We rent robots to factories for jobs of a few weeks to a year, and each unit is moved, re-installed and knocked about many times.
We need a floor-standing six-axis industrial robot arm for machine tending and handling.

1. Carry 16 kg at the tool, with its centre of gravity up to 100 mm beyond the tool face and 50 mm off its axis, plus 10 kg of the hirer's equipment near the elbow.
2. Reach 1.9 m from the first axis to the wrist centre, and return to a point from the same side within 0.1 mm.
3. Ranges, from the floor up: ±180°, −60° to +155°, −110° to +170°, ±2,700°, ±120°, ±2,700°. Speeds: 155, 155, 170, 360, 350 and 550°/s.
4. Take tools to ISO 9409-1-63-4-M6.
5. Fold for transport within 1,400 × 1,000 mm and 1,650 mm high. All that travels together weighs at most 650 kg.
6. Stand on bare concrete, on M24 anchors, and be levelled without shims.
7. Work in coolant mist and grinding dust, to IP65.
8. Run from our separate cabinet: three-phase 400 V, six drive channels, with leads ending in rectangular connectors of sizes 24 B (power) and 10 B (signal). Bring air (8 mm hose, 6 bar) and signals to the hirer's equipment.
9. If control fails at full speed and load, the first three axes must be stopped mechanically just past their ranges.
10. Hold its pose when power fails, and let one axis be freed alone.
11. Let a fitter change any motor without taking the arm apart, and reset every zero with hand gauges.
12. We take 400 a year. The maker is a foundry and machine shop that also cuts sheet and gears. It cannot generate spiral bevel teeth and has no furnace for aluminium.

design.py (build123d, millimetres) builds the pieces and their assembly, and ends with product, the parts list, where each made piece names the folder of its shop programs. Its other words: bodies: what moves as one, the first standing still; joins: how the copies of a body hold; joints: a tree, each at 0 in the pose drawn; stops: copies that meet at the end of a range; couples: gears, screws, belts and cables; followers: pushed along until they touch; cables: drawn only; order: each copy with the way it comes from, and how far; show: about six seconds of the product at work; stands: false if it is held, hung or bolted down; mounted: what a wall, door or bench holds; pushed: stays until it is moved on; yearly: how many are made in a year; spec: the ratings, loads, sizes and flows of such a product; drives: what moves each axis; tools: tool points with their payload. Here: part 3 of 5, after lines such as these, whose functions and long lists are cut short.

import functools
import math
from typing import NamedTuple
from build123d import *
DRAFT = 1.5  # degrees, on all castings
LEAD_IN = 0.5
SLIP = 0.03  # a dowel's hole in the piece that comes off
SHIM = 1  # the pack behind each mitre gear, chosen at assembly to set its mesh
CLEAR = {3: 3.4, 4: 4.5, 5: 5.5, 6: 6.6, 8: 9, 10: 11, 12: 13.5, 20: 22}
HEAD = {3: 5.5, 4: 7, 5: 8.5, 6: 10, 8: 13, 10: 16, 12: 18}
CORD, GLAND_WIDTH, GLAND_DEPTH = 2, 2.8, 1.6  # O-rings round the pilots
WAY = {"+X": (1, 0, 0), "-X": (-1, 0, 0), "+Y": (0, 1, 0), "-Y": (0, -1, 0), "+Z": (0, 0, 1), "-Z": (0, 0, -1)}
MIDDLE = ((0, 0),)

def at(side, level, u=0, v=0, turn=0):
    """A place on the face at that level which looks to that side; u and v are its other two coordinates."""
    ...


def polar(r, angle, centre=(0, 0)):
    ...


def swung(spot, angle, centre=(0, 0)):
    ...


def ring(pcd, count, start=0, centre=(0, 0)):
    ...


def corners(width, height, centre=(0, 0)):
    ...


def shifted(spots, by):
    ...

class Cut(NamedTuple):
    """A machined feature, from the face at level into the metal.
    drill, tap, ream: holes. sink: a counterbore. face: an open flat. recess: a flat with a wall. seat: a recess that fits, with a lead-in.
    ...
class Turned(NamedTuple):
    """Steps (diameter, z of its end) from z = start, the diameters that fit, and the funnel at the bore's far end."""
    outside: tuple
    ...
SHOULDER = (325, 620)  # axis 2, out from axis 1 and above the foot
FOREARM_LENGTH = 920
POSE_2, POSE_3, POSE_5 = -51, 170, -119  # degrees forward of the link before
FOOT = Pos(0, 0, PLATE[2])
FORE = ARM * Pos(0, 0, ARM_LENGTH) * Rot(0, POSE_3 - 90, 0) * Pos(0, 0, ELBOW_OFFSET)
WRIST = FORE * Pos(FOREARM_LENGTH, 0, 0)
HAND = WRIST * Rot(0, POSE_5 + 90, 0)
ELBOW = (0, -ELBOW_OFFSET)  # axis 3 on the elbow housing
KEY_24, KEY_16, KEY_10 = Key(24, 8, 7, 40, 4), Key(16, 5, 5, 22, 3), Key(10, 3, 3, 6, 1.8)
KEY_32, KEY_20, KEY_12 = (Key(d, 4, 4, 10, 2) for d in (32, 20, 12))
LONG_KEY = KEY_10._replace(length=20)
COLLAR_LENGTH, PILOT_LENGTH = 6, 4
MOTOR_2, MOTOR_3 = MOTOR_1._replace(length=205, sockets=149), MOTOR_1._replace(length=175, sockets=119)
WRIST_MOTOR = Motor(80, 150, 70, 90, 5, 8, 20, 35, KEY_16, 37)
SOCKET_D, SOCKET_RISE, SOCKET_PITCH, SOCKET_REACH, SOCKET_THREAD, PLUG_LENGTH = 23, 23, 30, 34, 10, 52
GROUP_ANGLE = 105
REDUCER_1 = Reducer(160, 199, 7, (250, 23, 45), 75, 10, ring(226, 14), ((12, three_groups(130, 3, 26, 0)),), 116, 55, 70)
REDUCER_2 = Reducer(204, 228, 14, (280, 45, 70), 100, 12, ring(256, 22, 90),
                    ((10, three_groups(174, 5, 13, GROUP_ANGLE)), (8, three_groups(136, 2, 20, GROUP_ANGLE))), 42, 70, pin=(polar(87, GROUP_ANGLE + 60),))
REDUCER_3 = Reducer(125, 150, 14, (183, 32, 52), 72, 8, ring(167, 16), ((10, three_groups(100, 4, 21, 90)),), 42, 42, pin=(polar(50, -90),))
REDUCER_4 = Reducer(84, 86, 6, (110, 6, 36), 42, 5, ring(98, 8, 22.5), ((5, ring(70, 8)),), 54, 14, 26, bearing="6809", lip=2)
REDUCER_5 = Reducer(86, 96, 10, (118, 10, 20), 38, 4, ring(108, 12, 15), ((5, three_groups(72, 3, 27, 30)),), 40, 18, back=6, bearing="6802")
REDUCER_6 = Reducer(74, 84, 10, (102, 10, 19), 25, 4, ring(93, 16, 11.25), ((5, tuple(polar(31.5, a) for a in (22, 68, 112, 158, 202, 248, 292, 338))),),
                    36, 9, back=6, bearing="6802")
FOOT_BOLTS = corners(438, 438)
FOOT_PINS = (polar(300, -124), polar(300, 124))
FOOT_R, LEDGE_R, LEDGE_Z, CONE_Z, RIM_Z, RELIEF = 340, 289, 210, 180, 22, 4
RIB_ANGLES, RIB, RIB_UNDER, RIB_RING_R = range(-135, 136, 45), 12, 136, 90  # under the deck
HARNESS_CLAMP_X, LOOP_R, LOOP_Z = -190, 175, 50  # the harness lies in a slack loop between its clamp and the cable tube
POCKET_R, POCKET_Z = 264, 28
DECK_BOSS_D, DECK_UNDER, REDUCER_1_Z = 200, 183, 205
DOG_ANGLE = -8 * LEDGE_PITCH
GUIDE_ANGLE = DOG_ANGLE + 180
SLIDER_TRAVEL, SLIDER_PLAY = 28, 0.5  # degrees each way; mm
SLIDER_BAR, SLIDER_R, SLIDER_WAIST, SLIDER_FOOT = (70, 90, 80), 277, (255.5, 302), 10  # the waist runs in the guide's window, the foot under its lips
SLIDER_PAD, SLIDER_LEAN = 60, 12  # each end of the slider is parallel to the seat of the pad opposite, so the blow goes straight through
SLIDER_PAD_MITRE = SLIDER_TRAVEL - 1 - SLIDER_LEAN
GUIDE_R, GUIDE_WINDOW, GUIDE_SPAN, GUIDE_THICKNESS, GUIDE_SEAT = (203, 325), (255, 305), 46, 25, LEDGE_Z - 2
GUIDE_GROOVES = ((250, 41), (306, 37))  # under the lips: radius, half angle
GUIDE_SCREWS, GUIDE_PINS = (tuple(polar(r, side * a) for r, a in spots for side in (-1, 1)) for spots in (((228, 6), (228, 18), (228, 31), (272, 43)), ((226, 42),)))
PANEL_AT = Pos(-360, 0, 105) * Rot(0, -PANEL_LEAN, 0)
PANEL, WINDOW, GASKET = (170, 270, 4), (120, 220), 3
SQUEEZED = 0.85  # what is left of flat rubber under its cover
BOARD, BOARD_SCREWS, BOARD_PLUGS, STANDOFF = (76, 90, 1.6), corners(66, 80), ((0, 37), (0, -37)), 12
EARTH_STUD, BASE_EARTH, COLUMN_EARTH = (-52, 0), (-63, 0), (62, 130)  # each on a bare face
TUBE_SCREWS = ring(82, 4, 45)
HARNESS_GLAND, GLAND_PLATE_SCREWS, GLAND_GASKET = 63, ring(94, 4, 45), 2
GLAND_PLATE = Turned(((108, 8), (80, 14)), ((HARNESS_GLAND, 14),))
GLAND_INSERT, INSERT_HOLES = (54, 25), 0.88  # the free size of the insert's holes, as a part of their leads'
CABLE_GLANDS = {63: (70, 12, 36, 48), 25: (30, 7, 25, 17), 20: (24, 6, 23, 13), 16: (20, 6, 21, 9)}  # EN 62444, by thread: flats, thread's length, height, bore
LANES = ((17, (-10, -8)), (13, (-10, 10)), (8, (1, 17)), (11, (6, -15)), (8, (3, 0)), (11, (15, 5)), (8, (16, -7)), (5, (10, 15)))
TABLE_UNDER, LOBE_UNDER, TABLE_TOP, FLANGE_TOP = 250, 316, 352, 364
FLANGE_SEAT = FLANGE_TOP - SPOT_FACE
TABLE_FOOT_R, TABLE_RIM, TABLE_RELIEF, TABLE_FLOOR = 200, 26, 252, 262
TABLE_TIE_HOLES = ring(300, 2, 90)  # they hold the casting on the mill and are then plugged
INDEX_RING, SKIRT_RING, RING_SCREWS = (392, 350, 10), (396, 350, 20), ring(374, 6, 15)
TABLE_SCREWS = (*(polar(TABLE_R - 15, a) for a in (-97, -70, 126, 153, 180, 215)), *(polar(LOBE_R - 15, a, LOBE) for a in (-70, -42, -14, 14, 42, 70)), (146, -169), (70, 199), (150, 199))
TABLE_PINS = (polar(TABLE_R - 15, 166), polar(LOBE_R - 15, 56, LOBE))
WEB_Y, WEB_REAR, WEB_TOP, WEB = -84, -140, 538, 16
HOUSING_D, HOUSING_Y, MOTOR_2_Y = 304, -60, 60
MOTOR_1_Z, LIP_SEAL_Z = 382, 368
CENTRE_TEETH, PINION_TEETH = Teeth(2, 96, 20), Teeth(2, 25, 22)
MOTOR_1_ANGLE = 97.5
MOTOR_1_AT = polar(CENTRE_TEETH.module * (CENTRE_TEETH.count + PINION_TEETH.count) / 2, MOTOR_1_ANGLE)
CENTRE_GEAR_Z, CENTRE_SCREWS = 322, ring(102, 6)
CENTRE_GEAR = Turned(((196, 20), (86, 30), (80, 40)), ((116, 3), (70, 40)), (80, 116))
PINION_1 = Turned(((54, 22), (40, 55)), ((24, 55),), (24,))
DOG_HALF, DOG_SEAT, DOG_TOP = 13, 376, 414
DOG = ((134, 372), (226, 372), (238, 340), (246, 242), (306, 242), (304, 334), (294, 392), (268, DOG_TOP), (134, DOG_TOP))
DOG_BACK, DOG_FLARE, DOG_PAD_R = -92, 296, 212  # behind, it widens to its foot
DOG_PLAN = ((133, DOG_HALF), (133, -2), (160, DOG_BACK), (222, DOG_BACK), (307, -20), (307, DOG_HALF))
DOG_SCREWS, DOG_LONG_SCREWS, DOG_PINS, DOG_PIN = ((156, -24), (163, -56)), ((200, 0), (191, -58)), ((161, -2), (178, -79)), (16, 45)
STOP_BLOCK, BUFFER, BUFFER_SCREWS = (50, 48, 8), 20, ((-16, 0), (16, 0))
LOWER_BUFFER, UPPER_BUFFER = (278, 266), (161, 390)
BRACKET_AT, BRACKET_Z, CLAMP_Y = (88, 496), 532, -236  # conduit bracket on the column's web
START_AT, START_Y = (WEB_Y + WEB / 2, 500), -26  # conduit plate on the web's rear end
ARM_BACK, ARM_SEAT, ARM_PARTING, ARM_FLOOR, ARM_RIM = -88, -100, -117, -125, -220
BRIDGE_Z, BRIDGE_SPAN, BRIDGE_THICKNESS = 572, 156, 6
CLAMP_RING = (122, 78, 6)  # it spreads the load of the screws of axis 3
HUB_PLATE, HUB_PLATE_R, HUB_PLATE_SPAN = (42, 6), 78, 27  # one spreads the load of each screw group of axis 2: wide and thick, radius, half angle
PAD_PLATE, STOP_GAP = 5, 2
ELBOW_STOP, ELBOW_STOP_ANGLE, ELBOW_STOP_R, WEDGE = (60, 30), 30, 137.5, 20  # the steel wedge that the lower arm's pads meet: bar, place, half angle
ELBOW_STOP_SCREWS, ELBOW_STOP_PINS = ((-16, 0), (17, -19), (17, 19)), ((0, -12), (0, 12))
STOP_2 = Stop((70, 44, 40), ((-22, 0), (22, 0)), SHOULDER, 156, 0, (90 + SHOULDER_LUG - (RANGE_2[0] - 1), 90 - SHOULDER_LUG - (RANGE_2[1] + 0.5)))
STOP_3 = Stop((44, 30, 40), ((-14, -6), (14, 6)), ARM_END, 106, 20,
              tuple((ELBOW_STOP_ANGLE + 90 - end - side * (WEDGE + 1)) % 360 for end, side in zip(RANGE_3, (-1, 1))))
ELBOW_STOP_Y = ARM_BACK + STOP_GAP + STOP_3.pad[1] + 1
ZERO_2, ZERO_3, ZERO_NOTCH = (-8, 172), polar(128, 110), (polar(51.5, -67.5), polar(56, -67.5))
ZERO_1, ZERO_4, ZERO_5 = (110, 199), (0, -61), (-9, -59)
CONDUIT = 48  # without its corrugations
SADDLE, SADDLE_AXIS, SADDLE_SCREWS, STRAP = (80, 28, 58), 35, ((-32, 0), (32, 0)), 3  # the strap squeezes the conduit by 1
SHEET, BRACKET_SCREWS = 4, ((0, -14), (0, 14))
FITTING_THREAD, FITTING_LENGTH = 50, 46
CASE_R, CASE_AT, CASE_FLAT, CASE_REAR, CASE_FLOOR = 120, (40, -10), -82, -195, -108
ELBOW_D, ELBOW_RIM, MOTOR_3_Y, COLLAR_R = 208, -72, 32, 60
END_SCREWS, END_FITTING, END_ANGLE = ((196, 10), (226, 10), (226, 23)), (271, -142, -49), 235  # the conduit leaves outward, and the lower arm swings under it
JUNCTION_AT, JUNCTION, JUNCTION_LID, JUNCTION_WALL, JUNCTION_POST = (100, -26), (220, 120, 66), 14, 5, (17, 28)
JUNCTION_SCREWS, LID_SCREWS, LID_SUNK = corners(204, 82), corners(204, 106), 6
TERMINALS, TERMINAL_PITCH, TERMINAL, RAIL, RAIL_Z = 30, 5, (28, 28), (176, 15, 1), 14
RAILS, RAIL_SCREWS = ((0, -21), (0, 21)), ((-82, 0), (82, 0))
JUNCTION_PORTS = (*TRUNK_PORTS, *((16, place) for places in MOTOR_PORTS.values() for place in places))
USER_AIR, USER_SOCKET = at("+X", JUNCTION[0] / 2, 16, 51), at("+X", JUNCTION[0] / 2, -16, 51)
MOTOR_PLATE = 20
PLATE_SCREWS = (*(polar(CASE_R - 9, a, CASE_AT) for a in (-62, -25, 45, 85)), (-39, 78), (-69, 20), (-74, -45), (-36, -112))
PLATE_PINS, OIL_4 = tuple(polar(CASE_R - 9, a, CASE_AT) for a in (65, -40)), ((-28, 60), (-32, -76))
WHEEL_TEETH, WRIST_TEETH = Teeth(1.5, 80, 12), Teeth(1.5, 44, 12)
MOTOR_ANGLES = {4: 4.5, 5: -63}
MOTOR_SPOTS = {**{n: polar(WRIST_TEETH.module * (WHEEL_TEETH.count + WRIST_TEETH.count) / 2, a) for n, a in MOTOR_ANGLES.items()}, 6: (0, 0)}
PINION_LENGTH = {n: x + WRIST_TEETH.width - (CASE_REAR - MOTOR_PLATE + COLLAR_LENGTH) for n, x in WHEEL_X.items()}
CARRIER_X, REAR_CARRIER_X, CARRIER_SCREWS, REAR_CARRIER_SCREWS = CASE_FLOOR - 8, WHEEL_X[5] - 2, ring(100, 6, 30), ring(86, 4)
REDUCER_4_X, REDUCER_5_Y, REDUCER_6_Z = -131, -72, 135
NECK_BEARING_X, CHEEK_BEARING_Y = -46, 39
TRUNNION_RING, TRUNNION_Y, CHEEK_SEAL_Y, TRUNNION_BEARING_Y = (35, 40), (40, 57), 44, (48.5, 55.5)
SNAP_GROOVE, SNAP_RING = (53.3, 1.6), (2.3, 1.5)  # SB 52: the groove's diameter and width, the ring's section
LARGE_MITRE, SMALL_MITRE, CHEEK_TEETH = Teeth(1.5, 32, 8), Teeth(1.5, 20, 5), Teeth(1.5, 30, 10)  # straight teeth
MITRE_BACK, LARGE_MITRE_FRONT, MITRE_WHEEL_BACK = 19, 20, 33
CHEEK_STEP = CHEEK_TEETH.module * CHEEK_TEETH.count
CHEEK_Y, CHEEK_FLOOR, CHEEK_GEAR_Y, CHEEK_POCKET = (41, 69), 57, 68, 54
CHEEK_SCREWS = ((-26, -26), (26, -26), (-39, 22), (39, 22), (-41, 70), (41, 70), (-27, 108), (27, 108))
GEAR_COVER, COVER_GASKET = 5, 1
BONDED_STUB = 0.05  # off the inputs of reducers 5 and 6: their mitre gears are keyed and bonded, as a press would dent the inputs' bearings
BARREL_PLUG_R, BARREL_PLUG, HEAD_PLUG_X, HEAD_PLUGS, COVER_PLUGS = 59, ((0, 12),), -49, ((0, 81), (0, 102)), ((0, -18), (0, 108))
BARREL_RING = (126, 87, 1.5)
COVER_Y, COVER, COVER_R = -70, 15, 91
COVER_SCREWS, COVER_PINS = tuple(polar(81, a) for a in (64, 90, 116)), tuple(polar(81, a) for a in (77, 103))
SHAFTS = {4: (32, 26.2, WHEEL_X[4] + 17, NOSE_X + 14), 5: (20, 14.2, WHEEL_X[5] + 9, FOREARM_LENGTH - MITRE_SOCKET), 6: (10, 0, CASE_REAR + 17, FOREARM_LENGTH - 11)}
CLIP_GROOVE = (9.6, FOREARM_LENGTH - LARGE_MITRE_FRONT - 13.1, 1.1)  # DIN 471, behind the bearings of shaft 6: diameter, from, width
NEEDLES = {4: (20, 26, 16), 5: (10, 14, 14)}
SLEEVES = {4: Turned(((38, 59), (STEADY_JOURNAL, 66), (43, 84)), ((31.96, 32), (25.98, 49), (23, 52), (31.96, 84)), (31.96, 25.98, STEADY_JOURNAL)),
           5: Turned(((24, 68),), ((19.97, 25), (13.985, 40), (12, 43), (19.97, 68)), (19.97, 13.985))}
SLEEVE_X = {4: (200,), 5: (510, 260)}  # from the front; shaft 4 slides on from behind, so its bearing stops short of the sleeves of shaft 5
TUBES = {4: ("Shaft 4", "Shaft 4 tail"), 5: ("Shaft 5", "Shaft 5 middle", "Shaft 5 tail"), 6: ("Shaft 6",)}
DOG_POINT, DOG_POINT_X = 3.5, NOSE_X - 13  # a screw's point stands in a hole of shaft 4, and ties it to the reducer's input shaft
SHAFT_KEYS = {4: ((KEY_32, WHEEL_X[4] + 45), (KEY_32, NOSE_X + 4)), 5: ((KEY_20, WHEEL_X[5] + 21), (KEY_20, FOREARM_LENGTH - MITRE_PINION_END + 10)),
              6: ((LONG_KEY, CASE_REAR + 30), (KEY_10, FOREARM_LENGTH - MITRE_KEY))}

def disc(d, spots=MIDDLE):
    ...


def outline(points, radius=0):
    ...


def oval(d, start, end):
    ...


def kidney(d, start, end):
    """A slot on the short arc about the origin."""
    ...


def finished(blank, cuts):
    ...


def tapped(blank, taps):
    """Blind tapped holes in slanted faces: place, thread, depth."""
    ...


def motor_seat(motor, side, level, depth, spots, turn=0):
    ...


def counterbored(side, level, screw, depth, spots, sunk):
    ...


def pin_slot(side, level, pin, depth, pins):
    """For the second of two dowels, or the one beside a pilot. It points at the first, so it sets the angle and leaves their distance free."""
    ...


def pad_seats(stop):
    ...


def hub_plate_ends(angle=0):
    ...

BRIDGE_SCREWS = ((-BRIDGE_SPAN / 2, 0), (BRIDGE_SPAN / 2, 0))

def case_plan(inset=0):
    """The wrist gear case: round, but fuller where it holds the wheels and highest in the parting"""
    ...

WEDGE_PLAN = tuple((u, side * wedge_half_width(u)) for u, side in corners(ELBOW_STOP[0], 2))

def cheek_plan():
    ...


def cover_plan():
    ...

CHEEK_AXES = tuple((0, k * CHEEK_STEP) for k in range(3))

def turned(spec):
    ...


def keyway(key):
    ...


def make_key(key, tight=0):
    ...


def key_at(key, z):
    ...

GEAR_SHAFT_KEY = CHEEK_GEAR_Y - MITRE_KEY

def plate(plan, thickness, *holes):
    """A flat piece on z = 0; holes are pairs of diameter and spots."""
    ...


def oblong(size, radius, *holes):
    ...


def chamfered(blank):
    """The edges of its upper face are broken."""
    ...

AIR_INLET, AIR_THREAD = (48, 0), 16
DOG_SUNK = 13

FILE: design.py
DOG_CUTS = [Cut("slot", "-Z", DOG[0][1], 96, DOG_SEAT - DOG[0][1], ((170, DOG_BACK), (170, DOG_HALF))),
            *counterbored("+Z", DOG_TOP, 12, DOG_TOP - DOG_SEAT, DOG_SCREWS + DOG_LONG_SCREWS, DOG_SUNK),
            Cut("ream", "-Z", DOG_SEAT, DOG_PIN[0] + SLIP, 28, DOG_PINS),
            Cut("tap", "+Y", DOG_HALF, 5, 2 * DOG_HALF, shifted(BUFFER_SCREWS, LOWER_BUFFER), True),
            Cut("tap", "+Y", DOG_HALF, 5, 14, shifted(BUFFER_SCREWS, UPPER_BUFFER))]


@functools.cache
def stop_dog_casting():
    with BuildPart() as dog:
        for depth in (-DOG_HALF, -DOG_BACK):
            extrude(at("-Y", 0) * outline(DOG, 4), depth, dir=WAY["-Y"], taper=DRAFT)
        flare = ((-DOG_HALF, 0), (-DOG_HALF, DOG_FLARE), (DOG_BACK, DOG_SEAT - 8), (2 * DOG_BACK, DOG_SEAT - 8), (2 * DOG_BACK, 0))
        extrude(at("+X", 0) * outline(flare), FOOT_R, dir=WAY["+X"], mode=Mode.SUBTRACT)
        extrude(outline(DOG_PLAN), DOG_TOP + 1, dir=WAY["+Z"], mode=Mode.INTERSECT)  # it clears the column's shelf
    return dog.part


def make_stop_dog():
    return finished(stop_dog_casting(), DOG_CUTS)


GUIDE_SUNK = 12
GUIDE_CUTS = [*(Cut("arc", "-Z", 0, 18, SLIDER_FOOT + SLIDER_PLAY, (polar(r, -half), polar(r, half))) for r, half in GUIDE_GROOVES),
              *counterbored("+Z", GUIDE_THICKNESS, 12, GUIDE_THICKNESS, GUIDE_SCREWS, GUIDE_SUNK),
              Cut("ream", "+Z", GUIDE_THICKNESS, 12 + SLIP, GUIDE_THICKNESS, GUIDE_PINS[:1], True),
              pin_slot("-Z", 0, 12, 20, GUIDE_PINS),
              Cut("ream", "+Z", GUIDE_THICKNESS, 8, GUIDE_THICKNESS, (swung(ZERO_1, -GUIDE_ANGLE),), True)]
# A pad's face stands so far beyond its leaning ray when the dog's buffer lies on it
SLIDER_FACE = (LOWER_BUFFER[0] * math.sin(math.radians(SLIDER_PAD_MITRE)) - DOG_HALF - STOP_BLOCK[2] - BUFFER) / math.cos(math.radians(SLIDER_PAD_MITRE))
SLIDER_SEATS = [Rot(0, 0, way * SLIDER_LEAN) * at(side, way * (SLIDER_FACE - SLIDER_PAD - STOP_BLOCK[2]), LOWER_BUFFER[0], LOWER_BUFFER[1] - GUIDE_SEAT) for way, side in ((-1, "-Y"), (1, "+Y"))]
SLIDER_CUTS = [*(Cut("rebate", side, edge, 76, abs(edge - waist), tuple((y, SLIDER_FOOT + 38) for y in (-54, 54)))
                 for side, edge, waist in zip(("-X", "+X"), (SLIDER_R - SLIDER_BAR[0] / 2, SLIDER_R + SLIDER_BAR[0] / 2), SLIDER_WAIST)),
               *(Cut("rebate", "+Z", SLIDER_BAR[2], 40, STOP_BLOCK[1], tuple(tuple((seat * Pos(x, 0, 20)).position)[:2] for x in (-42, 42))) for seat in SLIDER_SEATS)]
SLIDER_TAPS = [(seat * Pos(*spot), 5, 14) for seat in SLIDER_SEATS for spot in BUFFER_SCREWS]
ELBOW_STOP_CUTS = [*counterbored("+Z", ELBOW_STOP[1], 10, ELBOW_STOP[1], ELBOW_STOP_SCREWS, 11), Cut("ream", "-Z", 0, 12 + SLIP, 19.5, ELBOW_STOP_PINS)]


def slider_end(x, side):
    return x, side * (SLIDER_BAR[1] / 2 - (x - SLIDER_R) * math.tan(math.radians(SLIDER_LEAN)))


def band(radii, within):
    """The part of a ring that lies within an outline."""
    with BuildSketch() as plan:
        Circle(radii[1])
        Circle(radii[0], mode=Mode.SUBTRACT)
        add(outline(within), mode=Mode.INTERSECT)
    return plan.sketch


def stop_guide_blank():
    ends = [swung(slider_end(x, side), side * SLIDER_TRAVEL) for x, side in corners(2 * SLIDER_R, 2, (SLIDER_R + 200, 0))]
    with BuildSketch() as plan:
        add(band(GUIDE_R, ((0, 0), polar(LEDGE_R, -GUIDE_SPAN), polar(400, -29), polar(400, 29), polar(LEDGE_R, GUIDE_SPAN))))
        add(band(GUIDE_WINDOW, ends), mode=Mode.SUBTRACT)
    return plate(plan.sketch, GUIDE_THICKNESS)


def make_stop_guide():
    return finished(chamfered(stop_guide_blank()), GUIDE_CUTS)

def stop_slider_blank():
    return plate(outline([slider_end(x, side) for x, side in corners(SLIDER_BAR[0], 2, (SLIDER_R, 0))]), SLIDER_BAR[2])


def make_stop_slider():
    return tapped(finished(stop_slider_blank(), SLIDER_CUTS), SLIDER_TAPS)


def elbow_stop_blank():
    return plate(outline(WEDGE_PLAN), ELBOW_STOP[1])


def make_elbow_stop():
    return finished(elbow_stop_blank(), ELBOW_STOP_CUTS)


def head_wells(thickness, spots):
    """Holes through a rubber pad, in which the heads of its plate's screws lie deep."""
    return [Cut("drill", "-Z", 0, HEAD[5] + 1.5, thickness, spots, True)]


def stop_pad(stop):
    return finished(oblong(stop.pad, 0), head_wells(stop.pad[2], stop.screws))


def pad_plate(stop):
    return oblong((*stop.pad[:2], PAD_PLATE), 0, (CLEAR[5], stop.screws))


def make_shoulder_pad():
    return stop_pad(STOP_2)


def make_elbow_pad():
    return stop_pad(STOP_3)


def make_shoulder_pad_plate():
    return pad_plate(STOP_2)


def make_elbow_pad_plate():
    return pad_plate(STOP_3)


SLIDER_PAD_RISE = STOP_BLOCK[0] / 2 * math.tan(math.radians(SLIDER_PAD_MITRE))
SLIDER_PAD_CUTS = head_wells(SLIDER_PAD + SLIDER_PAD_RISE, BUFFER_SCREWS)


def make_slider_pad():
    """Its face is mitred to lie flat on the dog's buffer."""
    half = STOP_BLOCK[0] / 2
    with BuildPart() as pad:
        extrude(at("-Y", 0) * outline(((-half, 0), (half, 0), (half, SLIDER_PAD + SLIDER_PAD_RISE), (-half, SLIDER_PAD - SLIDER_PAD_RISE))), STOP_BLOCK[1] / 2, both=True)
    return finished(pad.part, SLIDER_PAD_CUTS)


def make_clamp_ring():
    return plate(disc(CLAMP_RING[0]), CLAMP_RING[2], (CLAMP_RING[1], MIDDLE), (CLEAR[10], REDUCER_3.output_screws[0][1]))


def make_hub_plate():
    holes = ((CLEAR[d], [swung(spot, -GROUP_ANGLE) for spot in spots[:len(spots) // 3]]) for d, spots in REDUCER_2.output_screws)
    return plate(kidney(HUB_PLATE[0], *hub_plate_ends()), HUB_PLATE[1], *holes)


def make_barrel_ring():
    return plate(disc(BARREL_RING[0]), BARREL_RING[2], (BARREL_RING[1], MIDDLE))


STOP_BLOCK_CUTS = [Cut("drill", "+Z", STOP_BLOCK[2], CLEAR[5], STOP_BLOCK[2], BUFFER_SCREWS, True)]


def make_stop_block():
    return finished(oblong(STOP_BLOCK, 0), STOP_BLOCK_CUTS)


BUFFER_CUTS = head_wells(BUFFER, BUFFER_SCREWS)


def buffer_blank():
    return oblong((*STOP_BLOCK[:2], BUFFER), 1)


def make_buffer():
    """It stands 15 above the screw heads."""
    return finished(buffer_blank(), BUFFER_CUTS)


SADDLE_CUTS = [Cut("drill", "+Z", SADDLE[2], CLEAR[6], SADDLE[2], SADDLE_SCREWS, True), Cut("recess", "-Y", -SADDLE[1] / 2, CONDUIT, SADDLE[1], ((0, SADDLE_AXIS),), True)]


def make_conduit_saddle():
    with BuildPart() as saddle:
        add(finished(oblong(SADDLE, 0), SADDLE_CUTS))
        extrude(at("+Z", SADDLE_AXIS) * outline(corners(CONDUIT, SADDLE[1])), SADDLE[2], mode=Mode.SUBTRACT)
    return saddle.part


def make_clamp_strap():
    return oblong((*SADDLE[:2], STRAP), 5, (CLEAR[6], SADDLE_SCREWS))


def make_bridge():
    half = [(BRIDGE_SPAN / 2 + 13, 26), (BRIDGE_SPAN / 2 + 13, -22), (BRIDGE_SPAN / 2 - 16, -22), (BRIDGE_SPAN / 2 - 30, 0)]
    return plate(outline(half + [(-x, y) for x, y in half[::-1]], 4), BRIDGE_THICKNESS, (CLEAR[8], BRIDGE_SCREWS))


def make_conduit_plate():
    reach = START_Y - START_AT[0]
    return plate(outline(corners(reach + 50, 74, (reach / 2 + 13, 0)), 6), SHEET, (CLEAR[6], BRACKET_SCREWS), (FITTING_THREAD + 0.5, ((reach, 0),)))


class Angle(NamedTuple):
    """A bent bracket. Its foot lies on z = 0 from x = -back; the leg's inner face is at x = corner. foot and leg: from and to in y."""
    sheet: float
    radius: float
    back: float
    corner: float
    height: float
    foot: tuple
    leg: tuple
    foot_holes: tuple
    leg_holes: tuple


CLAMP_BRACKET = Angle(6, 14, 14, BRACKET_Z - BRACKET_AT[1], WEB_Y - CLAMP_Y + 42, (-32, 32), (-25, 25), BRACKET_SCREWS,
                      (CLEAR[6], tuple((0, WEB_Y - CLAMP_Y + x) for x, _ in SADDLE_SCREWS)))
# The end bracket is a shelf with two flaps: one bent up against the elbow, one bent down for the fitting
SHELF_Z, END_SHEET = END_FITTING[2] + 36, 5
END_FOOT = Angle(END_SHEET, 5, 11, -END_SHEET, 46, (-25, 25), (-25, 25), (), (CLEAR[6], tuple((211 - x, z - SHELF_Z) for x, z in END_SCREWS)))
END_LEG = Angle(END_SHEET, 5, 11, -END_SHEET, 77, (-36, 36), (-36, 36), (), (FITTING_THREAD + 0.5, ((0, SHELF_Z + END_SHEET - END_FITTING[2]),)))
END_FLAPS = ((END_FOOT, (211, CASE_FLAT), 90, 1), (END_LEG, END_FITTING[:2], END_ANGLE, -1))  # flap, middle of its outer face, direction, up or down
END_CORNERS = ((186, -108), (290, -94))


def angle_bracket(a):
    tangent, rise = a.corner - a.radius, a.sheet + a.radius
    with BuildPart() as bracket:
        add(plate(outline(((-a.back, a.foot[0]), (tangent, a.foot[0]), (tangent, a.foot[1]), (-a.back, a.foot[1]))), a.sheet, *((CLEAR[6], (spot,)) for spot in a.foot_holes)))
        revolve(bracket.faces().sort_by(Axis.X)[-1], Axis((tangent, 0, rise), (0, -1, 0)), 90)
        extrude(at("+X", a.corner) * outline(((a.leg[0], rise), (a.leg[1], rise), (a.leg[1], a.height), (a.leg[0], a.height))), a.sheet)
        extrude(at("+X", a.corner) * disc(*a.leg_holes), a.sheet, mode=Mode.SUBTRACT)
    return bracket.part


def make_clamp_bracket():
    return angle_bracket(CLAMP_BRACKET)


def end_shelf():
    foot, leg = ([swung((a.corner - a.radius, y), turn, spot) for y in a.foot] for a, spot, turn, _ in END_FLAPS)
    return plate(outline((*foot, END_CORNERS[0], *leg, END_CORNERS[1])), END_SHEET)


def make_end_bracket():
    with BuildPart() as bracket:
        add(end_shelf())
        for flap, spot, turn, way in END_FLAPS:
            add(Pos(*spot) * Rot(0, 0, turn) * (at("+Z", 0) if way > 0 else at("-Z", END_SHEET)) * angle_bracket(flap))
    return bracket.part


EDGE_BREAK = 2
MOTOR_PLATE_CUTS = [*motor_seat(WRIST_MOTOR, "-Z", 0, MOTOR_PLATE, tuple(MOTOR_SPOTS.values())), *counterbored("-Z", 0, 6, MOTOR_PLATE, PLATE_SCREWS, 7),
                    Cut("ream", "-Z", 0, 6 + SLIP, MOTOR_PLATE, PLATE_PINS, True), Cut("tap", "-Z", 0, 10, MOTOR_PLATE, OIL_4, True)]
MOTOR_PLATE_HOLES = [Cut("tap", "+Z", MOTOR_PLATE, 5, 10, REAR_CARRIER_SCREWS)]


def make_motor_plate():
    with BuildPart() as blank:
        extrude(case_plan(), MOTOR_PLATE)
        chamfer(blank.edges().group_by(Axis.Z)[0], EDGE_BREAK)
    return finished(blank.part, MOTOR_PLATE_CUTS + MOTOR_PLATE_HOLES)


SIDE_COVER_CUTS = [Cut("seat", "-Z", 0, REDUCER_5.output, COVER_Y - REDUCER_5_Y), *counterbored("+Z", COVER, 5, COVER, REDUCER_5.output_screws[0][1], 6),
                   *counterbored("+Z", COVER, 6, COVER, COVER_SCREWS, 7), Cut("ream", "+Z", COVER, 6 + SLIP, COVER, COVER_PINS, True)]


def make_side_cover():
    with BuildPart() as blank:
        extrude(cover_plan(), COVER)
        chamfer(blank.edges().group_by(Axis.Z)[-1], EDGE_BREAK)
    return finished(blank.part, SIDE_COVER_CUTS)


def make_cover_gasket():
    return plate(cheek_plan(), COVER_GASKET, (CLEAR[4], CHEEK_SCREWS), (CHEEK_POCKET, CHEEK_AXES))


GEAR_COVER_CUTS = [Cut("tap", "+Z", GEAR_COVER, 6, GEAR_COVER, COVER_PLUGS, True)]


def gear_cover_blank():
    return plate(cheek_plan(), GEAR_COVER, (CLEAR[4], CHEEK_SCREWS))


def make_gear_cover():
    return finished(gear_cover_blank(), GEAR_COVER_CUTS)



def stack(*steps, bore=0):
    """Cylinders (diameter, from, to) on the z axis."""
    with BuildPart() as piece:
        for d, low, high in steps:
            extrude(at("+Z", low) * disc(d), high - low)
        if bore:
            extrude(disc(bore), 1000, both=True, mode=Mode.SUBTRACT)
    return piece.part


def hexagon(flats):
    return outline(ring(flats / math.cos(math.pi / 6), 6))


def socket_head(d, length, head, height, key):
    with BuildPart() as screw:
        add(stack((d, -length, 0), (head, 0, height)))
        chamfer(screw.edges().sort_by(Axis.Z)[-1], 0.08 * d)
        extrude(at("-Z", height) * hexagon(key), 0.55 * height, mode=Mode.SUBTRACT)
    return screw.part


def make_screw(d, length):
    return socket_head(d, length, HEAD[d], d, {3: 2.5, 4: 3, 5: 4, 6: 5, 8: 6, 10: 8, 12: 10}[d])


def make_oil_plug():
    return socket_head(10, 8, 15, 4, 5)


def make_grease_plug():
    return socket_head(6, 5, 10, 3, 3)


def make_foot_bolt():
    with BuildPart() as bolt:
        extrude(hexagon(30), 12.5)
        extrude(disc(20), -55)
    return bolt.part


def make_nut(d, flats, height):
    return plate(hexagon(flats), height, (d, MIDDLE))


def make_dowel(d, length):
    return turned(Turned(((d + 0.01, length),)))  # m6


def make_o_ring(bore):
    with BuildPart() as seal:
        Torus((bore + CORD) / 2, CORD / 2)
    return seal.part


BEARINGS = {"6816": (80, 100, 10), "6810": (50, 65, 7), "6809": (45, 58, 7), "6808": (40, 52, 7), "6806": (30, 42, 7), "6802": (15, 24, 5),
            "6006": (30, 55, 13), "6000": (10, 26, 8), "6000C3": (10, 26, 8), "6900": (10, 22, 6)}
SEALS = {"Lip seal 65": (65, 85, 10), "Lip seal 40": (40, 52, 7), "Lip seal 28": (28, 37, 4), "Cheek seal": (TRUNNION_RING[1], 50, 4)}  # shaft, outside, width
SHIMS = {30: 42, 12: 18, 10: 16}  # DIN 988


def ball_track(number, play=0):
    bore, outside, width = BEARINGS[number]
    return stack((outside, 0.3 * width - play, 0.7 * width + play), bore=bore + 0.2 * (outside - bore) - 2 * play)


def make_inner_ring(number):
    bore, outside, width = BEARINGS[number]
    with BuildPart() as inner:
        add(stack((bore + 0.32 * (outside - bore), 0, width), bore=bore - 0.01))  # the bore at its lower limit
        add(ball_track(number, 0.05), mode=Mode.SUBTRACT)
    return inner.part


def make_outer_ring(number):
    """With balls and seals."""
    bore, outside, width = BEARINGS[number]
    with BuildPart() as outer:
        add(stack((outside, 0, width), bore=outside - 0.32 * (outside - bore)))
        add([stack((outside, 0.3, width - 0.3), bore=bore + 0.32 * (outside - bore) + 0.1), ball_track(number)])
        extrude(disc(outside - (0.009 if outside <= 30 else 0.015)), width, mode=Mode.INTERSECT)  # the outside at its lower limit
    return outer.part


def make_needle_bearing(bore, outside, width):
    """Cup, needles and seals in one"""
    return stack((outside, -width / 2, width / 2), bore=bore + 0.04)


def make_lip_seal(name, dust_lip=False):
    shaft, outside, width = SEALS[name]
    r, rim, t = shaft / 2, outside / 2, min(2, width / 4)
    with BuildPart() as seal:
        heel = ((r, width), (r + t / 2, width - t)) if dust_lip else ((r + t / 2, width),)
        lip = (*heel, (r, width / 3), (r + t / 2, t / 2), (r + 1.25 * t, t / 2), (r + 1.25 * t, width - t))
        revolve(Plane.XZ * outline(((rim, 0), (rim, width), *lip, (rim - t, width - t), (rim - t, 0))), Axis.Z)
    return seal.part


def make_shim(bore):
    return stack((SHIMS[bore], 0, SHIM), bore=bore + 0.1)


def make_circlip():
    """Without its eyes"""
    with BuildPart() as clip:
        add(stack((13.2, 0, 1), bore=CLIP_GROOVE[0]))
        extrude(outline(corners(10, 1.5, (5, 0))), 1, mode=Mode.SUBTRACT)
    return clip.part


def make_snap_ring():
    with BuildPart() as clip:
        add(stack((SNAP_GROOVE[0], 0, SNAP_RING[1]), bore=SNAP_GROOVE[0] - 2 * SNAP_RING[0]))
        extrude(outline(corners(30, 8, (15, 0))), SNAP_RING[1], mode=Mode.SUBTRACT)
    return clip.part


def make_trunnion_ring():
    """Its taper leads the seal's lips on."""
    (bore, r), length = (d / 2 for d in TRUNNION_RING), TRUNNION_Y[1] - TRUNNION_Y[0]
    with BuildPart() as track:
        revolve(Plane.XZ * outline(((bore + 0.3, 0), (r, 0), (r, length - 1.5), (r - LEAD_IN, length), (bore, length), (bore, 0.3))), Axis.Z)
    return track.part


def motor_levels(m):
    """Where the brake and the encoder begin."""
    return m.length - round(0.66 * m.square), m.length - round(0.2 * m.square)


def motor_plan(m):
    with BuildSketch() as plan:
        Rectangle(m.square, m.square)
        with Locations(*corners(m.square, m.square)):
            RectangleRounded(*[m.square - m.pcd / math.sqrt(2) + HEAD[m.screw] + 5] * 2, HEAD[m.screw] / 2 + 1, mode=Mode.SUBTRACT)
    return plan.sketch


def sockets(m, low=0, high=math.inf):
    """Mouths of the power and the feedback socket, if they stand between those levels."""
    return [at("+Y", SOCKET_REACH, m.square / 2 + SOCKET_RISE, m.sockets + side * SOCKET_PITCH / 2) for side in (-1, 1) if low < m.sockets < high]


def motor_case(m, low, high):
    with BuildPart() as case:
        extrude(at("+Z", low) * motor_plan(m), high - low)
        chamfer(case.edges().group_by(Axis.Z)[0], 1)
        for mouth in sockets(m, low, high):
            extrude(at("+X", m.square / 2, 0, mouth.position.Z) * outline(corners(26, 22), 5), SOCKET_RISE + 13)
            extrude(mouth * disc(SOCKET_D), -SOCKET_REACH)
    return case.part


def make_stator(m):
    brake = motor_levels(m)[0]
    with BuildPart() as stator:
        add(oblong((m.square, m.square, m.flange), m.square / 10, (CLEAR[m.screw], ring(m.pcd, 4, 45))))
        add(motor_case(m, 0, brake))
        extrude(disc(pilot(m.pilot)), -PILOT_LENGTH)
        add(stack((m.collar + 0.1, -PILOT_LENGTH, brake), (m.square / 2 + 1, m.flange + 4, brake - 8)), mode=Mode.SUBTRACT)
    return stator.part


def make_brake(m):
    low, high = motor_levels(m)
    with BuildPart() as brake:
        add(motor_case(m, low, high))
        add(stack((m.collar + 0.1, low, high), (0.6 * m.square + 1, low + 7.7, low + 14.3)), mode=Mode.SUBTRACT)
    return brake.part


def make_encoder(m):
    low = motor_levels(m)[1]
    with BuildPart() as cap:
        extrude(at("+Z", low) * disc(m.square - 8), m.length - low)
        fillet(cap.edges().sort_by(Axis.Z)[-1], m.square / 16)
        with Locations(*(at("+Z", m.length, *spot) for spot in ring(0.66 * m.square, 4, 45))):
            add(socket_head(4, 4, HEAD[4], 2, 3))
        add(stack((0.4 * m.square + 2, low, low + 9)), mode=Mode.SUBTRACT)
    return cap.part


def end_thread(m):
    return round(m.key.shaft / 3)


def motor_key(m):
    return key_at(m.key, -(m.shaft_length + COLLAR_LENGTH) / 2)


def make_rotor(m):
    """Shaft, magnets, brake disc and code disc."""
    brake, encoder = motor_levels(m)
    with BuildPart() as rotor:
        add(stack((m.key.shaft, -m.shaft_length, 0), (m.collar, -COLLAR_LENGTH, encoder + 4), (m.square / 2, m.flange + 5, brake - 9),
                  (0.6 * m.square, brake + 8, brake + 14), (0.4 * m.square, encoder + 4, encoder + 7)))
        add([motor_key(m) * make_key(m.key), stack((end_thread(m), -m.shaft_length, 19 - m.shaft_length))], mode=Mode.SUBTRACT)
    return rotor.part


def make_motor_plug():
    with BuildPart() as plug:
        add(stack((27, -SOCKET_THREAD, 12), (24, 12, PLUG_LENGTH - 12), (19, PLUG_LENGTH - 12, PLUG_LENGTH)))
        extrude(disc(SOCKET_D), -SOCKET_THREAD, mode=Mode.SUBTRACT)
    return plug.part


def pilot(d):
    """Ground to slide into a seat of that size."""
    return d - (0.04 if d < 180 else 0.12)


def output_steps(r, play=0):
    """The output member, and the main bearing's race on it."""
    deep, race = (r.length if r.body > r.output + 6 else r.flange[2]) - r.back, (r.flange[1] + r.flange[2]) / 2
    return (pilot(r.output) + 2 * play, -deep - play, 0), (r.output + 5 + 2 * play, -race - 2 - play, 2 - race + play)


def input_bearings(r):
    """Depths at which the input shaft's two bearings end."""
    return (r.input_from - 1, r.length - r.lip) if r.bearing else ()


def make_reducer_case(r, threaded=False):
    seat = BEARINGS[r.bearing][1] if r.bearing else r.input_d + 0.1
    with BuildPart() as case:
        add(stack((pilot(r.body), -r.length, -r.nose), (r.flange[0], -r.flange[2], -r.flange[1]), bore=seat - 2 * r.lip))
        add(stack(*output_steps(r, 0.05), (seat, r.lip - r.length, 0)), mode=Mode.SUBTRACT)
        extrude(at("-Z", -r.flange[1]) * disc(r.case_screw if threaded else CLEAR[r.case_screw], r.case_spots), r.flange[2] - r.flange[1], mode=Mode.SUBTRACT)
        if r == REDUCER_6:
            extrude(oval(4, *ZERO_NOTCH), -r.length, mode=Mode.SUBTRACT)
    return case.part


def make_reducer_output(r):
    with BuildPart() as output:
        add(stack(*output_steps(r), bore=r.hollow))
        add(stack((r.input_d + 0.1, -r.length, 0.1 - r.input_from)), mode=Mode.SUBTRACT)
        for d, spots in r.output_screws:
            extrude(disc(d, spots), -2.2 * d, mode=Mode.SUBTRACT)
        if r.pin:
            extrude(disc(8, r.pin), -13, mode=Mode.SUBTRACT)
        for depth in input_bearings(r)[:1]:
            _, outside, width = BEARINGS[r.bearing]
            add(stack((outside, -r.length, width - depth), (outside - 4, -r.length, width + 0.5 - depth)), mode=Mode.SUBTRACT)
    return output.part


SLEEVE_END = REDUCER_1_Z - CENTRE_GEAR_Z - CENTRE_GEAR.inside[0][1]


def make_input_sleeve():
    with BuildPart() as sleeve:
        add(stack((REDUCER_1.input_d - 0.02, SLEEVE_END, -REDUCER_1.input_from), bore=REDUCER_1.hollow))
        extrude(at("+Z", SLEEVE_END) * disc(6, CENTRE_SCREWS), 16, mode=Mode.SUBTRACT)
    return sleeve.part


INPUT_GEAR_END, INPUT_SCREW_SEAT = -90, -80  # from the motor's face


def make_input_gear():
    with BuildPart() as gear:
        add(stack((REDUCER_2.input_d, INPUT_GEAR_END, -COLLAR_LENGTH), bore=CLEAR[8]))
        add(stack((KEY_24.shaft, -MOTOR_2.shaft_length - 1, 0), (HEAD[8] + 1, INPUT_GEAR_END, INPUT_SCREW_SEAT)), mode=Mode.SUBTRACT)
        extrude(keyway(KEY_24), -MOTOR_2.shaft_length, mode=Mode.SUBTRACT)
    return gear.part


HUB_SCREW = at("-X", -KEY_32.shaft / 2 - 6, 0, DOG_POINT_X - FOREARM_LENGTH - REDUCER_4_X)


def make_hollow_generator():
    r, socket = REDUCER_4, SHAFTS[4][3] - FOREARM_LENGTH - REDUCER_4_X
    (d, _, width), (front, rear) = BEARINGS[r.bearing], input_bearings(r)
    with BuildPart() as generator:
        add(stack((r.input_d, width + 2 - rear, -r.input_from), (d + 3, width - rear, -front), (d, -r.length - 14, width - front), bore=r.hollow))
        extrude(HUB_SCREW * disc(5), 8, both=True, mode=Mode.SUBTRACT)
        for plan in (disc(KEY_32.shaft + 0.04), keyway(KEY_32)):
            extrude(at("+Z", socket) * plan, -r.length, mode=Mode.SUBTRACT)
    return generator.part


def make_wave_generator(r, key, shoulder, stub):
    (d, _, width), (front, rear) = BEARINGS[r.bearing], input_bearings(r)
    with BuildPart() as generator:
        add(stack((r.input_d, r.back + 1 - r.length, -r.input_from), (d + 2, width - rear, -front), (d, -shoulder, width - front), (key.shaft - BONDED_STUB, -shoulder - stub, -shoulder)))
        add(key_at(key, -shoulder - SHIM - key.length / 2 - 0.5) * make_key(key), mode=Mode.SUBTRACT)
    return generator.part


GENERATOR_5 = (REDUCER_5, KEY_12, -REDUCER_5_Y - MITRE_WHEEL_BACK, 13)
GENERATOR_6 = (REDUCER_6, KEY_10, REDUCER_6_Z - 2 * CHEEK_STEP - MITRE_BACK - SHIM, 9)


COUPLING_END, COUPLING_SCREW = 61, at("-X", -KEY_16.shaft / 2 - 6, 0, -20)


def make_coupling():
    with BuildPart() as coupling:
        add(stack((32, -COUPLING_END, -COLLAR_LENGTH), bore=KEY_10.shaft + 0.02))
        for plan, depth in ((disc(KEY_16.shaft + 0.02), WRIST_MOTOR.shaft_length + 1), (keyway(KEY_16), WRIST_MOTOR.shaft_length), (keyway(LONG_KEY), COUPLING_END)):
            extrude(plan, -depth, mode=Mode.SUBTRACT)
        extrude(COUPLING_SCREW * disc(5), 8, both=True, mode=Mode.SUBTRACT)
        extrude(at("+Z", -COUPLING_END) * disc(KEY_10.shaft + 3), 2, taper=45, mode=Mode.SUBTRACT)  # lead-in
    return coupling.part


def make_conduit_fitting():
    with BuildPart() as fitting:
        add(stack((FITTING_THREAD, -14, 0), (57, 0, FITTING_LENGTH), (61, 0, 10), (61, 18, 26), (61, FITTING_LENGTH - 10, FITTING_LENGTH), bore=42))
        add(stack((CONDUIT + 0.5, 10, FITTING_LENGTH)), mode=Mode.SUBTRACT)
    return fitting.part


def junction_shell(height):
    """Open on top, with a post in each corner."""
    with BuildSketch(mode=Mode.PRIVATE) as room:
        Rectangle(*(size - 2 * JUNCTION_WALL for size in JUNCTION[:2]))
        with Locations(*corners(*JUNCTION[:2])):
            RectangleRounded(*(2 * size for size in JUNCTION_POST), 6, mode=Mode.SUBTRACT)
    with BuildPart() as shell:
        add(oblong((*JUNCTION[:2], height), 6))
        fillet(shell.edges().group_by(Axis.Z)[0], 2)
        extrude(at("+Z", JUNCTION_WALL) * room.sketch, height, mode=Mode.SUBTRACT)
    return shell.part


RAIL_BOSSES = tuple(spot for rail in RAILS for spot in shifted(RAIL_SCREWS, rail))
JUNCTION_TAPS = (*JUNCTION_PORTS, (AIR_THREAD, USER_AIR), (20, USER_SOCKET))


def make_junction_box():
    with BuildPart() as box:
        add(junction_shell(JUNCTION[2]))
        extrude(disc(10, RAIL_BOSSES), RAIL_Z)
        extrude(disc(CLEAR[6], JUNCTION_SCREWS), 2 * JUNCTION_WALL, mode=Mode.SUBTRACT)
        for d, spots, top, depth in ((HEAD[6] + 1, JUNCTION_SCREWS, JUNCTION[2], JUNCTION[2] - 2 * JUNCTION_WALL), (5, LID_SCREWS, JUNCTION[2], 15), (4, RAIL_BOSSES, RAIL_Z, 9)):
            extrude(at("+Z", top) * disc(d, spots), -depth, mode=Mode.SUBTRACT)
        for size, place in JUNCTION_TAPS:
            extrude(place * disc(size), -JUNCTION_WALL, mode=Mode.SUBTRACT)
    return box.part


def make_junction_lid():
    """Without its seal"""
    return finished(junction_shell(JUNCTION_LID), counterbored("-Z", 0, 5, JUNCTION_LID, LID_SCREWS, LID_SUNK))


def make_terminal_strip():
    """The terminals as one block on their rail"""
    with BuildPart() as strip:
        add(oblong(RAIL, 0, (CLEAR[4], RAIL_SCREWS)))
        extrude(at("+Z", RAIL[2]) * outline(corners(TERMINALS * TERMINAL_PITCH, TERMINAL[0])), TERMINAL[1])
    return strip.part


def make_cable_gland(size):
    flats, length, height, bore = CABLE_GLANDS[size]
    with BuildPart() as gland:
        add(stack((size, -length, 0), (flats - 2, 0, height)))
        fillet(gland.edges().sort_by(Axis.Z)[-1], 3)
        for low, high in ((0, 0.2), (0.4, 0.75)):  # the body's hexagon and the cap's
            extrude(at("+Z", low * height) * hexagon(flats), (high - low) * height)
        extrude(disc(bore), height, both=True, mode=Mode.SUBTRACT)
    return gland.part


def make_harness_gland():
    return finished(make_cable_gland(HARNESS_GLAND), [Cut("recess", "+Z", CABLE_GLANDS[HARNESS_GLAND][2], *GLAND_INSERT)])


def make_gland_insert():
    return plate(disc(GLAND_INSERT[0]), GLAND_INSERT[1], *((INSERT_HOLES * d, (spot,)) for d, spot in LANES))


def make_drain_plug():
    with BuildPart() as plug:
        add([plate(hexagon(14), 8, (3, MIDDLE)), stack((10, -9, 0), bore=3)])
    return plug.part


INLET_BACK = -16


def make_inlet(length):
    with BuildPart() as inlet:
        add(oblong((length + 10, 43.5, 4), 4, (CLEAR[4], corners(length, 32))))
        extrude(outline(corners(length - 9, 43), 5), 29)
        extrude(outline(corners(length - 20, 33), 3), INLET_BACK)
        extrude(at("+Z", 14) * outline(corners(length - 18, 35), 3), 15, mode=Mode.SUBTRACT)
    return inlet.part


def make_standoff():
    """Without the head that is clinched flush into the panel"""
    with BuildPart() as standoff:
        extrude(disc(4.2), STANDOFF)
        extrude(at("+Z", STANDOFF) * disc(3), -6, mode=Mode.SUBTRACT)
    return standoff.part


def make_cable_sleeve():
    half = SADDLE[1] / 2
    return stack((CONDUIT + 8, -half - 3, -half), (CONDUIT, -half, half), (CONDUIT + 8, half, half + 3), bore=38)


def make_air_coupling():
    return stack((AIR_THREAD, -18, 0), (22, 0, 6), (15, 6, 22), bore=6)


# ---------------------------------------------------------------- the copies, in their order of assembly

PLACES, BODIES, JOINS = {}, {"base": []}, []


def point(place, *local):
    return list((place * Pos(*(local or (0, 0, 0)))).position)


def direction(place, *local):
    return list((Vector(point(place, *local)) - place.position).normalized())


def put(piece, body, places, travel=120, to=None, join="press"):
    """A step: the copies come in along their own z axis, from below if travel is negative, and are joined to a copy."""
    places, names = places if isinstance(places, list) else [places], []
    for place in places:
        PLACES.setdefault(piece, []).append(place)
        names.append(f"{piece}-{len(PLACES[piece])}")
    BODIES.setdefault(body, []).extend(names)
    JOINS.extend([name, to, join] for name in names if to)
    return {"put": names, "from": direction(places[0], 0, 0, travel), "travel": abs(travel)}


def together(*steps):
    return {**steps[0], "put": [name for step in steps for name in step["put"]]}


def group(name, frame, side, travel, *steps):
    return [{"group": name, "steps": list(steps)}, {"put": ["@" + name], "from": direction(frame, *WAY[side]), "travel": travel}]


def by_path(step, frame, *moves):
    return {"put": step["put"], "path": [list(Vector(point(frame, *move)) - frame.position) for move in moves]}


def on(frame, side, level, spots):
    return [frame * at(side, level, *spot) for spot in spots]


def screws(size, body, frame, side, level, spots):
    return put(f"Screw {size}", body, on(frame, side, level, spots), int(size.partition("x")[2]) + 15)


def from_outside(piece, body, level, spots):
    return [by_path(put(piece, body, FOOT * at("+Z", level, *spot)), FOOT, (0, 0, 60), (*spot, 0)) for spot in spots]


def bearing(number, place, travel, inner, outer):
    """inner, outer: the body of each ring, and unless it is a slip fit the copy that holds it, and the join if it isn't pressed."""
    return together(*(put(f"Bearing {number} {name}", body, place, travel, *seat) for name, (body, *seat) in (("inner", inner), ("outer", outer))))


def key_name(key):
    return f"Key {key.width}" + " long" * (key == LONG_KEY)


def motor(name, spec, n, body, place, turn=0):
    rotor, spindle = "shaft 6" if n == 6 else f"rotor {n}", place * Rot(0, 0, turn)
    unit = together(*(put(f"{name} {part}", body, place) for part in ("stator", "brake", "encoder")), put(f"{name} rotor", rotor, spindle))
    return [unit, put(key_name(spec.key), rotor, spindle * motor_key(spec), 20, unit["put"][-1])]


def fix_motor(spec, size, body, place):
    return [screws(size, body, place, "+Z", spec.flange, ring(spec.pcd, 4, 45)), put("Motor plug", body, [place * mouth for mouth in sockets(spec)], 25)]


def o_ring(bore, body, places):
    return put(f"O-ring {bore}", body, [place * Pos(0, 0, -GLAND_DEPTH / 2) for place in places], 60)


def bolted_pad(pad, backing, thickness, size, spots, body, place):
    """The rubber is bonded to its steel backing, which two screws hold."""
    steel = put(backing, body, place, 20)
    return [steel, put(pad, body, place * Pos(0, 0, thickness), 20, steel["put"][0], "glue"), screws(size, body, place, "+Z", thickness, spots) | {"travel": 90}]


def buffer(side, spot):
    return bolted_pad("Buffer", "Stop block", STOP_BLOCK[2], "M5x20", BUFFER_SCREWS, "column", DOG_AT * at(side, sum(WAY[side]) * DOG_HALF, *spot))


def stop_pads(pad, stop, body, frame):
    return [step for seat in pad_seats(stop) for step in bolted_pad(pad, f"{pad} plate", PAD_PLATE, "M5x16", stop.screws, body, frame * seat)]


def earth_screw(body, place):
    return [put("Toothed washer", body, place, 30), put("Earth eye", body, place * Pos(0, 0, 0.6), 30), put("Earth screw", body, place * Pos(0, 0, 0.6 + EYE), 30)]

def hollow_shaft(n, pressed_into=None):
    """Each sleeve takes its bearing, which is gauged, before the tubes shut it in."""
    body, seat = f"shaft {n}", (SLEEVES[n].inside[0][1] + SLEEVES[n].inside[1][1]) / 2
    steps = [put(TUBES[n][0], body, AXIS_4, to=pressed_into)]
    for k, (x, before, behind) in enumerate(zip(SLEEVE_X[n], TUBES[n], TUBES[n][1:]), 1):
        steps += [*group(f"sleeve {k} of shaft {n}", FORE, "-X", 60,
                         put(f"Sleeve {n}", body, AXIS_4 * Pos(0, 0, x), to=f"{before}-1"),
                         put(f"Needle bearing {NEEDLES[n][0]}", body, AXIS_4 * Pos(0, 0, x + seat), -60, f"Sleeve {n}-{k}")),
                  put(behind, body, AXIS_4, -60, f"Sleeve {n}-{k}")]
    return [*steps, shaft_key(n, 1)]


def conduit_clamp(body, place, *inlay):
    return [put("Conduit saddle", body, place), *inlay, put("Clamp strap", body, place * Pos(0, 0, SADDLE[2]), 40), screws("M6x75", body, place, "+Z", SADDLE[2] + STRAP, SADDLE_SCREWS)]


def wrist_reducer(n, spec, case, output, generator):
    """case, output, generator: the body and the place of each member."""
    seats = [REDUCER_AT[n] * Pos(0, 0, -depth) for depth in input_bearings(spec)]
    return together(*(put(f"Reducer {n} {part}", *member) for part, member in (("case", case), ("output", output), ("input", generator))),
                    put(f"Reducer {n} bearing inner", generator[0], seats), *(put(f"Reducer {n} bearing outer", body, seat) for (body, _), seat in zip((output, case), seats)))


def gear_shaft(k, body, z, housing):
    place = HAND * at("-Y", CHEEK_GEAR_Y, 0, z, 90)
    seats = [place * Pos(0, 0, CHEEK_GEAR_Y - CHEEK_BEARING_Y - width) for width in (16, 8)]
    return [*group(body, HAND, "+Y", 90, put("Gear shaft", body, place),
                   *(bearing("6000", seat, 60, (body, f"Gear shaft-{k}"), housing) for seat in seats),
                   put("Spacer", body, place * Pos(0, 0, CHEEK_GEAR_Y - CHEEK_BEARING_Y), 40),
                   put("Shim 10", body, place * Pos(0, 0, CHEEK_GEAR_Y - MITRE_BACK - SHIM), 20),
                   put("Key 3", body, place * key_at(KEY_10, GEAR_SHAFT_KEY), 20, f"Gear shaft-{k}")),
            by_path(put("Small mitre", body, HAND * at("+Y", 0, 0, z, -90), to=f"Gear shaft-{k}"), HAND, (0, -12, 0), (0, 0, 70) if z else (0, -100, 0))]


def shaft_key(n, k):
    key, x = SHAFT_KEYS[n][k]
    return put(key_name(key), f"shaft {n}", AXIS_4 * Rot(0, 0, SHAFT_6_TURN * (n == 6)) * key_at(key, x), 12, f"{TUBES[n][k - 1]}-1")


def wrist_drive(n):
    place, body = MOTOR_AT[n], f"rotor {n}"
    turn = 180 / WRIST_TEETH.count - MOTOR_ANGLES[n] - MOTOR_TURNS[n]
    tip = place * Rot(0, 0, turn) * Pos(0, 0, -COLLAR_LENGTH - PINION_LENGTH[n])
    return [*group(f"motor {n}", FORE, "-X", 150, *motor("Wrist motor", WRIST_MOTOR, n, "elbow", place, turn), put(f"Pinion {n}", body, tip, -60),
                   put("End washer 5", body, tip * at("-Z", 0), 20), screws({4: "M5x65", 5: "M5x50"}[n], body, tip, "-Z", -3, MIDDLE)),
            *fix_motor(WRIST_MOTOR, "M5x16", "elbow", place)]


AXIS_4 = FORE * at("+X", 0)
STEADY_AT = AXIS_4 * Pos(0, 0, SLEEVE_X[4][0] + SLEEVES[4].outside[0][1])
HALF_TOOTH = 180 / SMALL_MITRE.count
SHAFT_6_TURN = POSE_5 + 90 + HALF_TOOTH
GENERATOR_6_AT = HAND * Rot(0, 0, HALF_TOOTH)
REDUCER_AT = {1: FOOT * at("-Z", REDUCER_1_Z), 2: FOOT * at("-Y", ARM_SEAT, *SHOULDER), 3: FORE * at("-Y", ARM_SEAT, *ELBOW),
              4: WRIST * at("+X", REDUCER_4_X), 5: WRIST * at("-Y", REDUCER_5_Y), 6: HAND * at("+Z", REDUCER_6_Z)}
GENERATOR_5_AT = REDUCER_AT[5] * Rot(0, 0, 180 / LARGE_MITRE.count)
MOTOR_TURNS = {4: 0, 5: 0, 6: 270}
MOTOR_AT = {1: FOOT * at("+Z", MOTOR_1_Z, *MOTOR_1_AT, MOTOR_1_ANGLE), 2: FOOT * at("+Y", MOTOR_2_Y, *SHOULDER, 90), 3: FORE * at("+Y", MOTOR_3_Y, *ELBOW, 180),
            **{n: FORE * at("-X", CASE_REAR - MOTOR_PLATE, *spot, MOTOR_TURNS[n]) for n, spot in MOTOR_SPOTS.items()}}
PINION_1_AT = MOTOR_AT[1] * Pos(0, 0, -COLLAR_LENGTH - PINION_1.outside[-1][1])
PANEL_BACK = FOOT * PANEL_AT * Pos(0, 0, SQUEEZED * GASKET)
PANEL_FACE = PANEL_BACK * Pos(0, 0, PANEL[2])
EYES_AT, EYE = PANEL_BACK * at("-Z", -5.3, *EARTH_STUD), 0.8
BOARD_AT = PANEL_FACE * at("-Z", -STANDOFF)
COLUMN_CLAMP = FOOT * at("-Z", BRACKET_Z, BRACKET_AT[0], CLAMP_Y, 90)
START_FITTING_AT = FOOT * at("-X", WEB_REAR - SHEET, START_Y, START_AT[1])
END_FITTING_AT = FORE * Pos(*END_FITTING) * Rot(0, 0, END_ANGLE) * at("+X", 0)
MITRE_PINION_AT = WRIST * at("-X", 0)
IDLER_AT = HAND * at("-Y", CHEEK_GEAR_Y, 0, CHEEK_STEP)
COVER_FACE = COVER_Y - COVER
GEAR_COVER_FACE = CHEEK_Y[1] + SQUEEZED * COVER_GASKET + GEAR_COVER
GLAND_PLATE_Z = MOTOR_1_Z + SQUEEZED * GLAND_GASKET
HARNESS_GLAND_Z = GLAND_PLATE_Z + GLAND_PLATE.outside[1][1]
HARNESS_EXIT_Z = HARNESS_GLAND_Z + CABLE_GLANDS[HARNESS_GLAND][2]
JUNCTION_BOX_AT = FORE * at("+Y", -CASE_FLAT, *JUNCTION_AT)
DOG_AT = FOOT * Rot(0, 0, DOG_ANGLE)
GUIDE_AT = FOOT * at("+Z", GUIDE_SEAT, turn=GUIDE_ANGLE)
ELBOW_STOP_AT = FORE * at("-Y", ELBOW_STOP_Y, *polar(ELBOW_STOP_R, ELBOW_STOP_ANGLE, ELBOW), ELBOW_STOP_ANGLE)
HARNESS_CLAMP = FOOT * at("-Z", RIB_UNDER, HARNESS_CLAMP_X, 0, 90)
REAR_CARRIER_AT = FORE * at("-X", REAR_CARRIER_X)

AXIS_1_STEPS = [
    put("Mounting plate", "base", Pos()),
    put("Dowel 12x40", "base", on(FOOT, "+Z", -20, FOOT_PINS), 60, "Mounting plate-1"),
    put("Foot gasket", "base", FOOT, 40),
    *group("foot", FOOT, "+Z", 100,
           put("Base", "base", FOOT),
           put("Dowel 12x40", "base", on(GUIDE_AT, "+Z", -21, GUIDE_PINS), 30, "Base-1"),
           put("Stop slider", "stop slider", GUIDE_AT, 20),
           put("Stop guide", "base", GUIDE_AT),
           screws("M12x30", "base", GUIDE_AT, "+Z", GUIDE_THICKNESS - GUIDE_SUNK, GUIDE_SCREWS),
           *(step for seat in SLIDER_SEATS for step in bolted_pad("Slider pad", "Stop block", STOP_BLOCK[2], "M5x20", BUFFER_SCREWS, "stop slider", GUIDE_AT * seat)),
           *group("turntable", FOOT, "+Z", 100,
                  put("Turntable", "column", FOOT),
                  put("Dowel 8x24", "column", on(FOOT, "+Z", TABLE_TOP - 11, TABLE_PINS), 40, "Turntable-1"),
                  put("Oil plug", "column", on(FOOT, "-Z", TABLE_RELIEF, TABLE_TIE_HOLES), 30),
                  o_ring(199, "column", [FOOT * at("-Z", TABLE_UNDER)]),
                  together(put("Reducer 1 case", "column", REDUCER_AT[1]), put("Reducer 1 output", "base", REDUCER_AT[1]), put("Reducer 1 input", "centre gear", REDUCER_AT[1])),
                  screws("M10x40", "column", FOOT, "-Z", REDUCER_1_Z + REDUCER_1.flange[1], REDUCER_1.case_spots),
                  put("Index ring", "column", FOOT * Pos(0, 0, TABLE_UNDER - INDEX_RING[2]), -80),
                  put("Skirt ring", "column", FOOT * Pos(0, 0, TABLE_UNDER - INDEX_RING[2] - SKIRT_RING[2]), -80),
                  screws("M6x40", "column", FOOT, "-Z", TABLE_UNDER - INDEX_RING[2] - SKIRT_RING[2], RING_SCREWS)),
           screws("M12x45", "base", FOOT, "-Z", DECK_UNDER, REDUCER_1.output_screws[0][1]),
           put("Cable tube", "base", FOOT * Pos(0, 0, DECK_UNDER - 6), -400),
           screws("M5x16", "base", FOOT, "-Z", DECK_UNDER - 6, TUBE_SCREWS),
           *earth_screw("base", FOOT * at("-Z", DECK_UNDER, *BASE_EARTH)),
           *conduit_clamp("base", HARNESS_CLAMP, put("Cable sleeve", "base", HARNESS_CLAMP * at("+Y", 0, 0, SADDLE_AXIS), 60) | {"from": WAY["-Z"]})),
    *from_outside("Washer 20", "base", POCKET_Z, FOOT_BOLTS),
    *from_outside("Foot bolt", "base", POCKET_Z + 3, FOOT_BOLTS),
    put("Centre gear", "centre gear", FOOT * Pos(0, 0, CENTRE_GEAR_Z)),
    screws("M6x30", "centre gear", FOOT, "+Z", CENTRE_GEAR_Z + CENTRE_TEETH.width, CENTRE_SCREWS),
    bearing("6816", FOOT * Pos(0, 0, TABLE_TOP), 60, ("centre gear", "Centre gear-1"), ("column",)),
    *group("column", FOOT, "+Z", 100,
           put("Column", "column", FOOT),
           put("Lip seal 65", "column", FOOT * Pos(0, 0, LIP_SEAL_Z), -60, "Column-1"),
           *stop_pads("Shoulder pad", STOP_2, "column", FOOT)),
    *from_outside("Screw M8x25", "column", FLANGE_SEAT, TABLE_SCREWS),
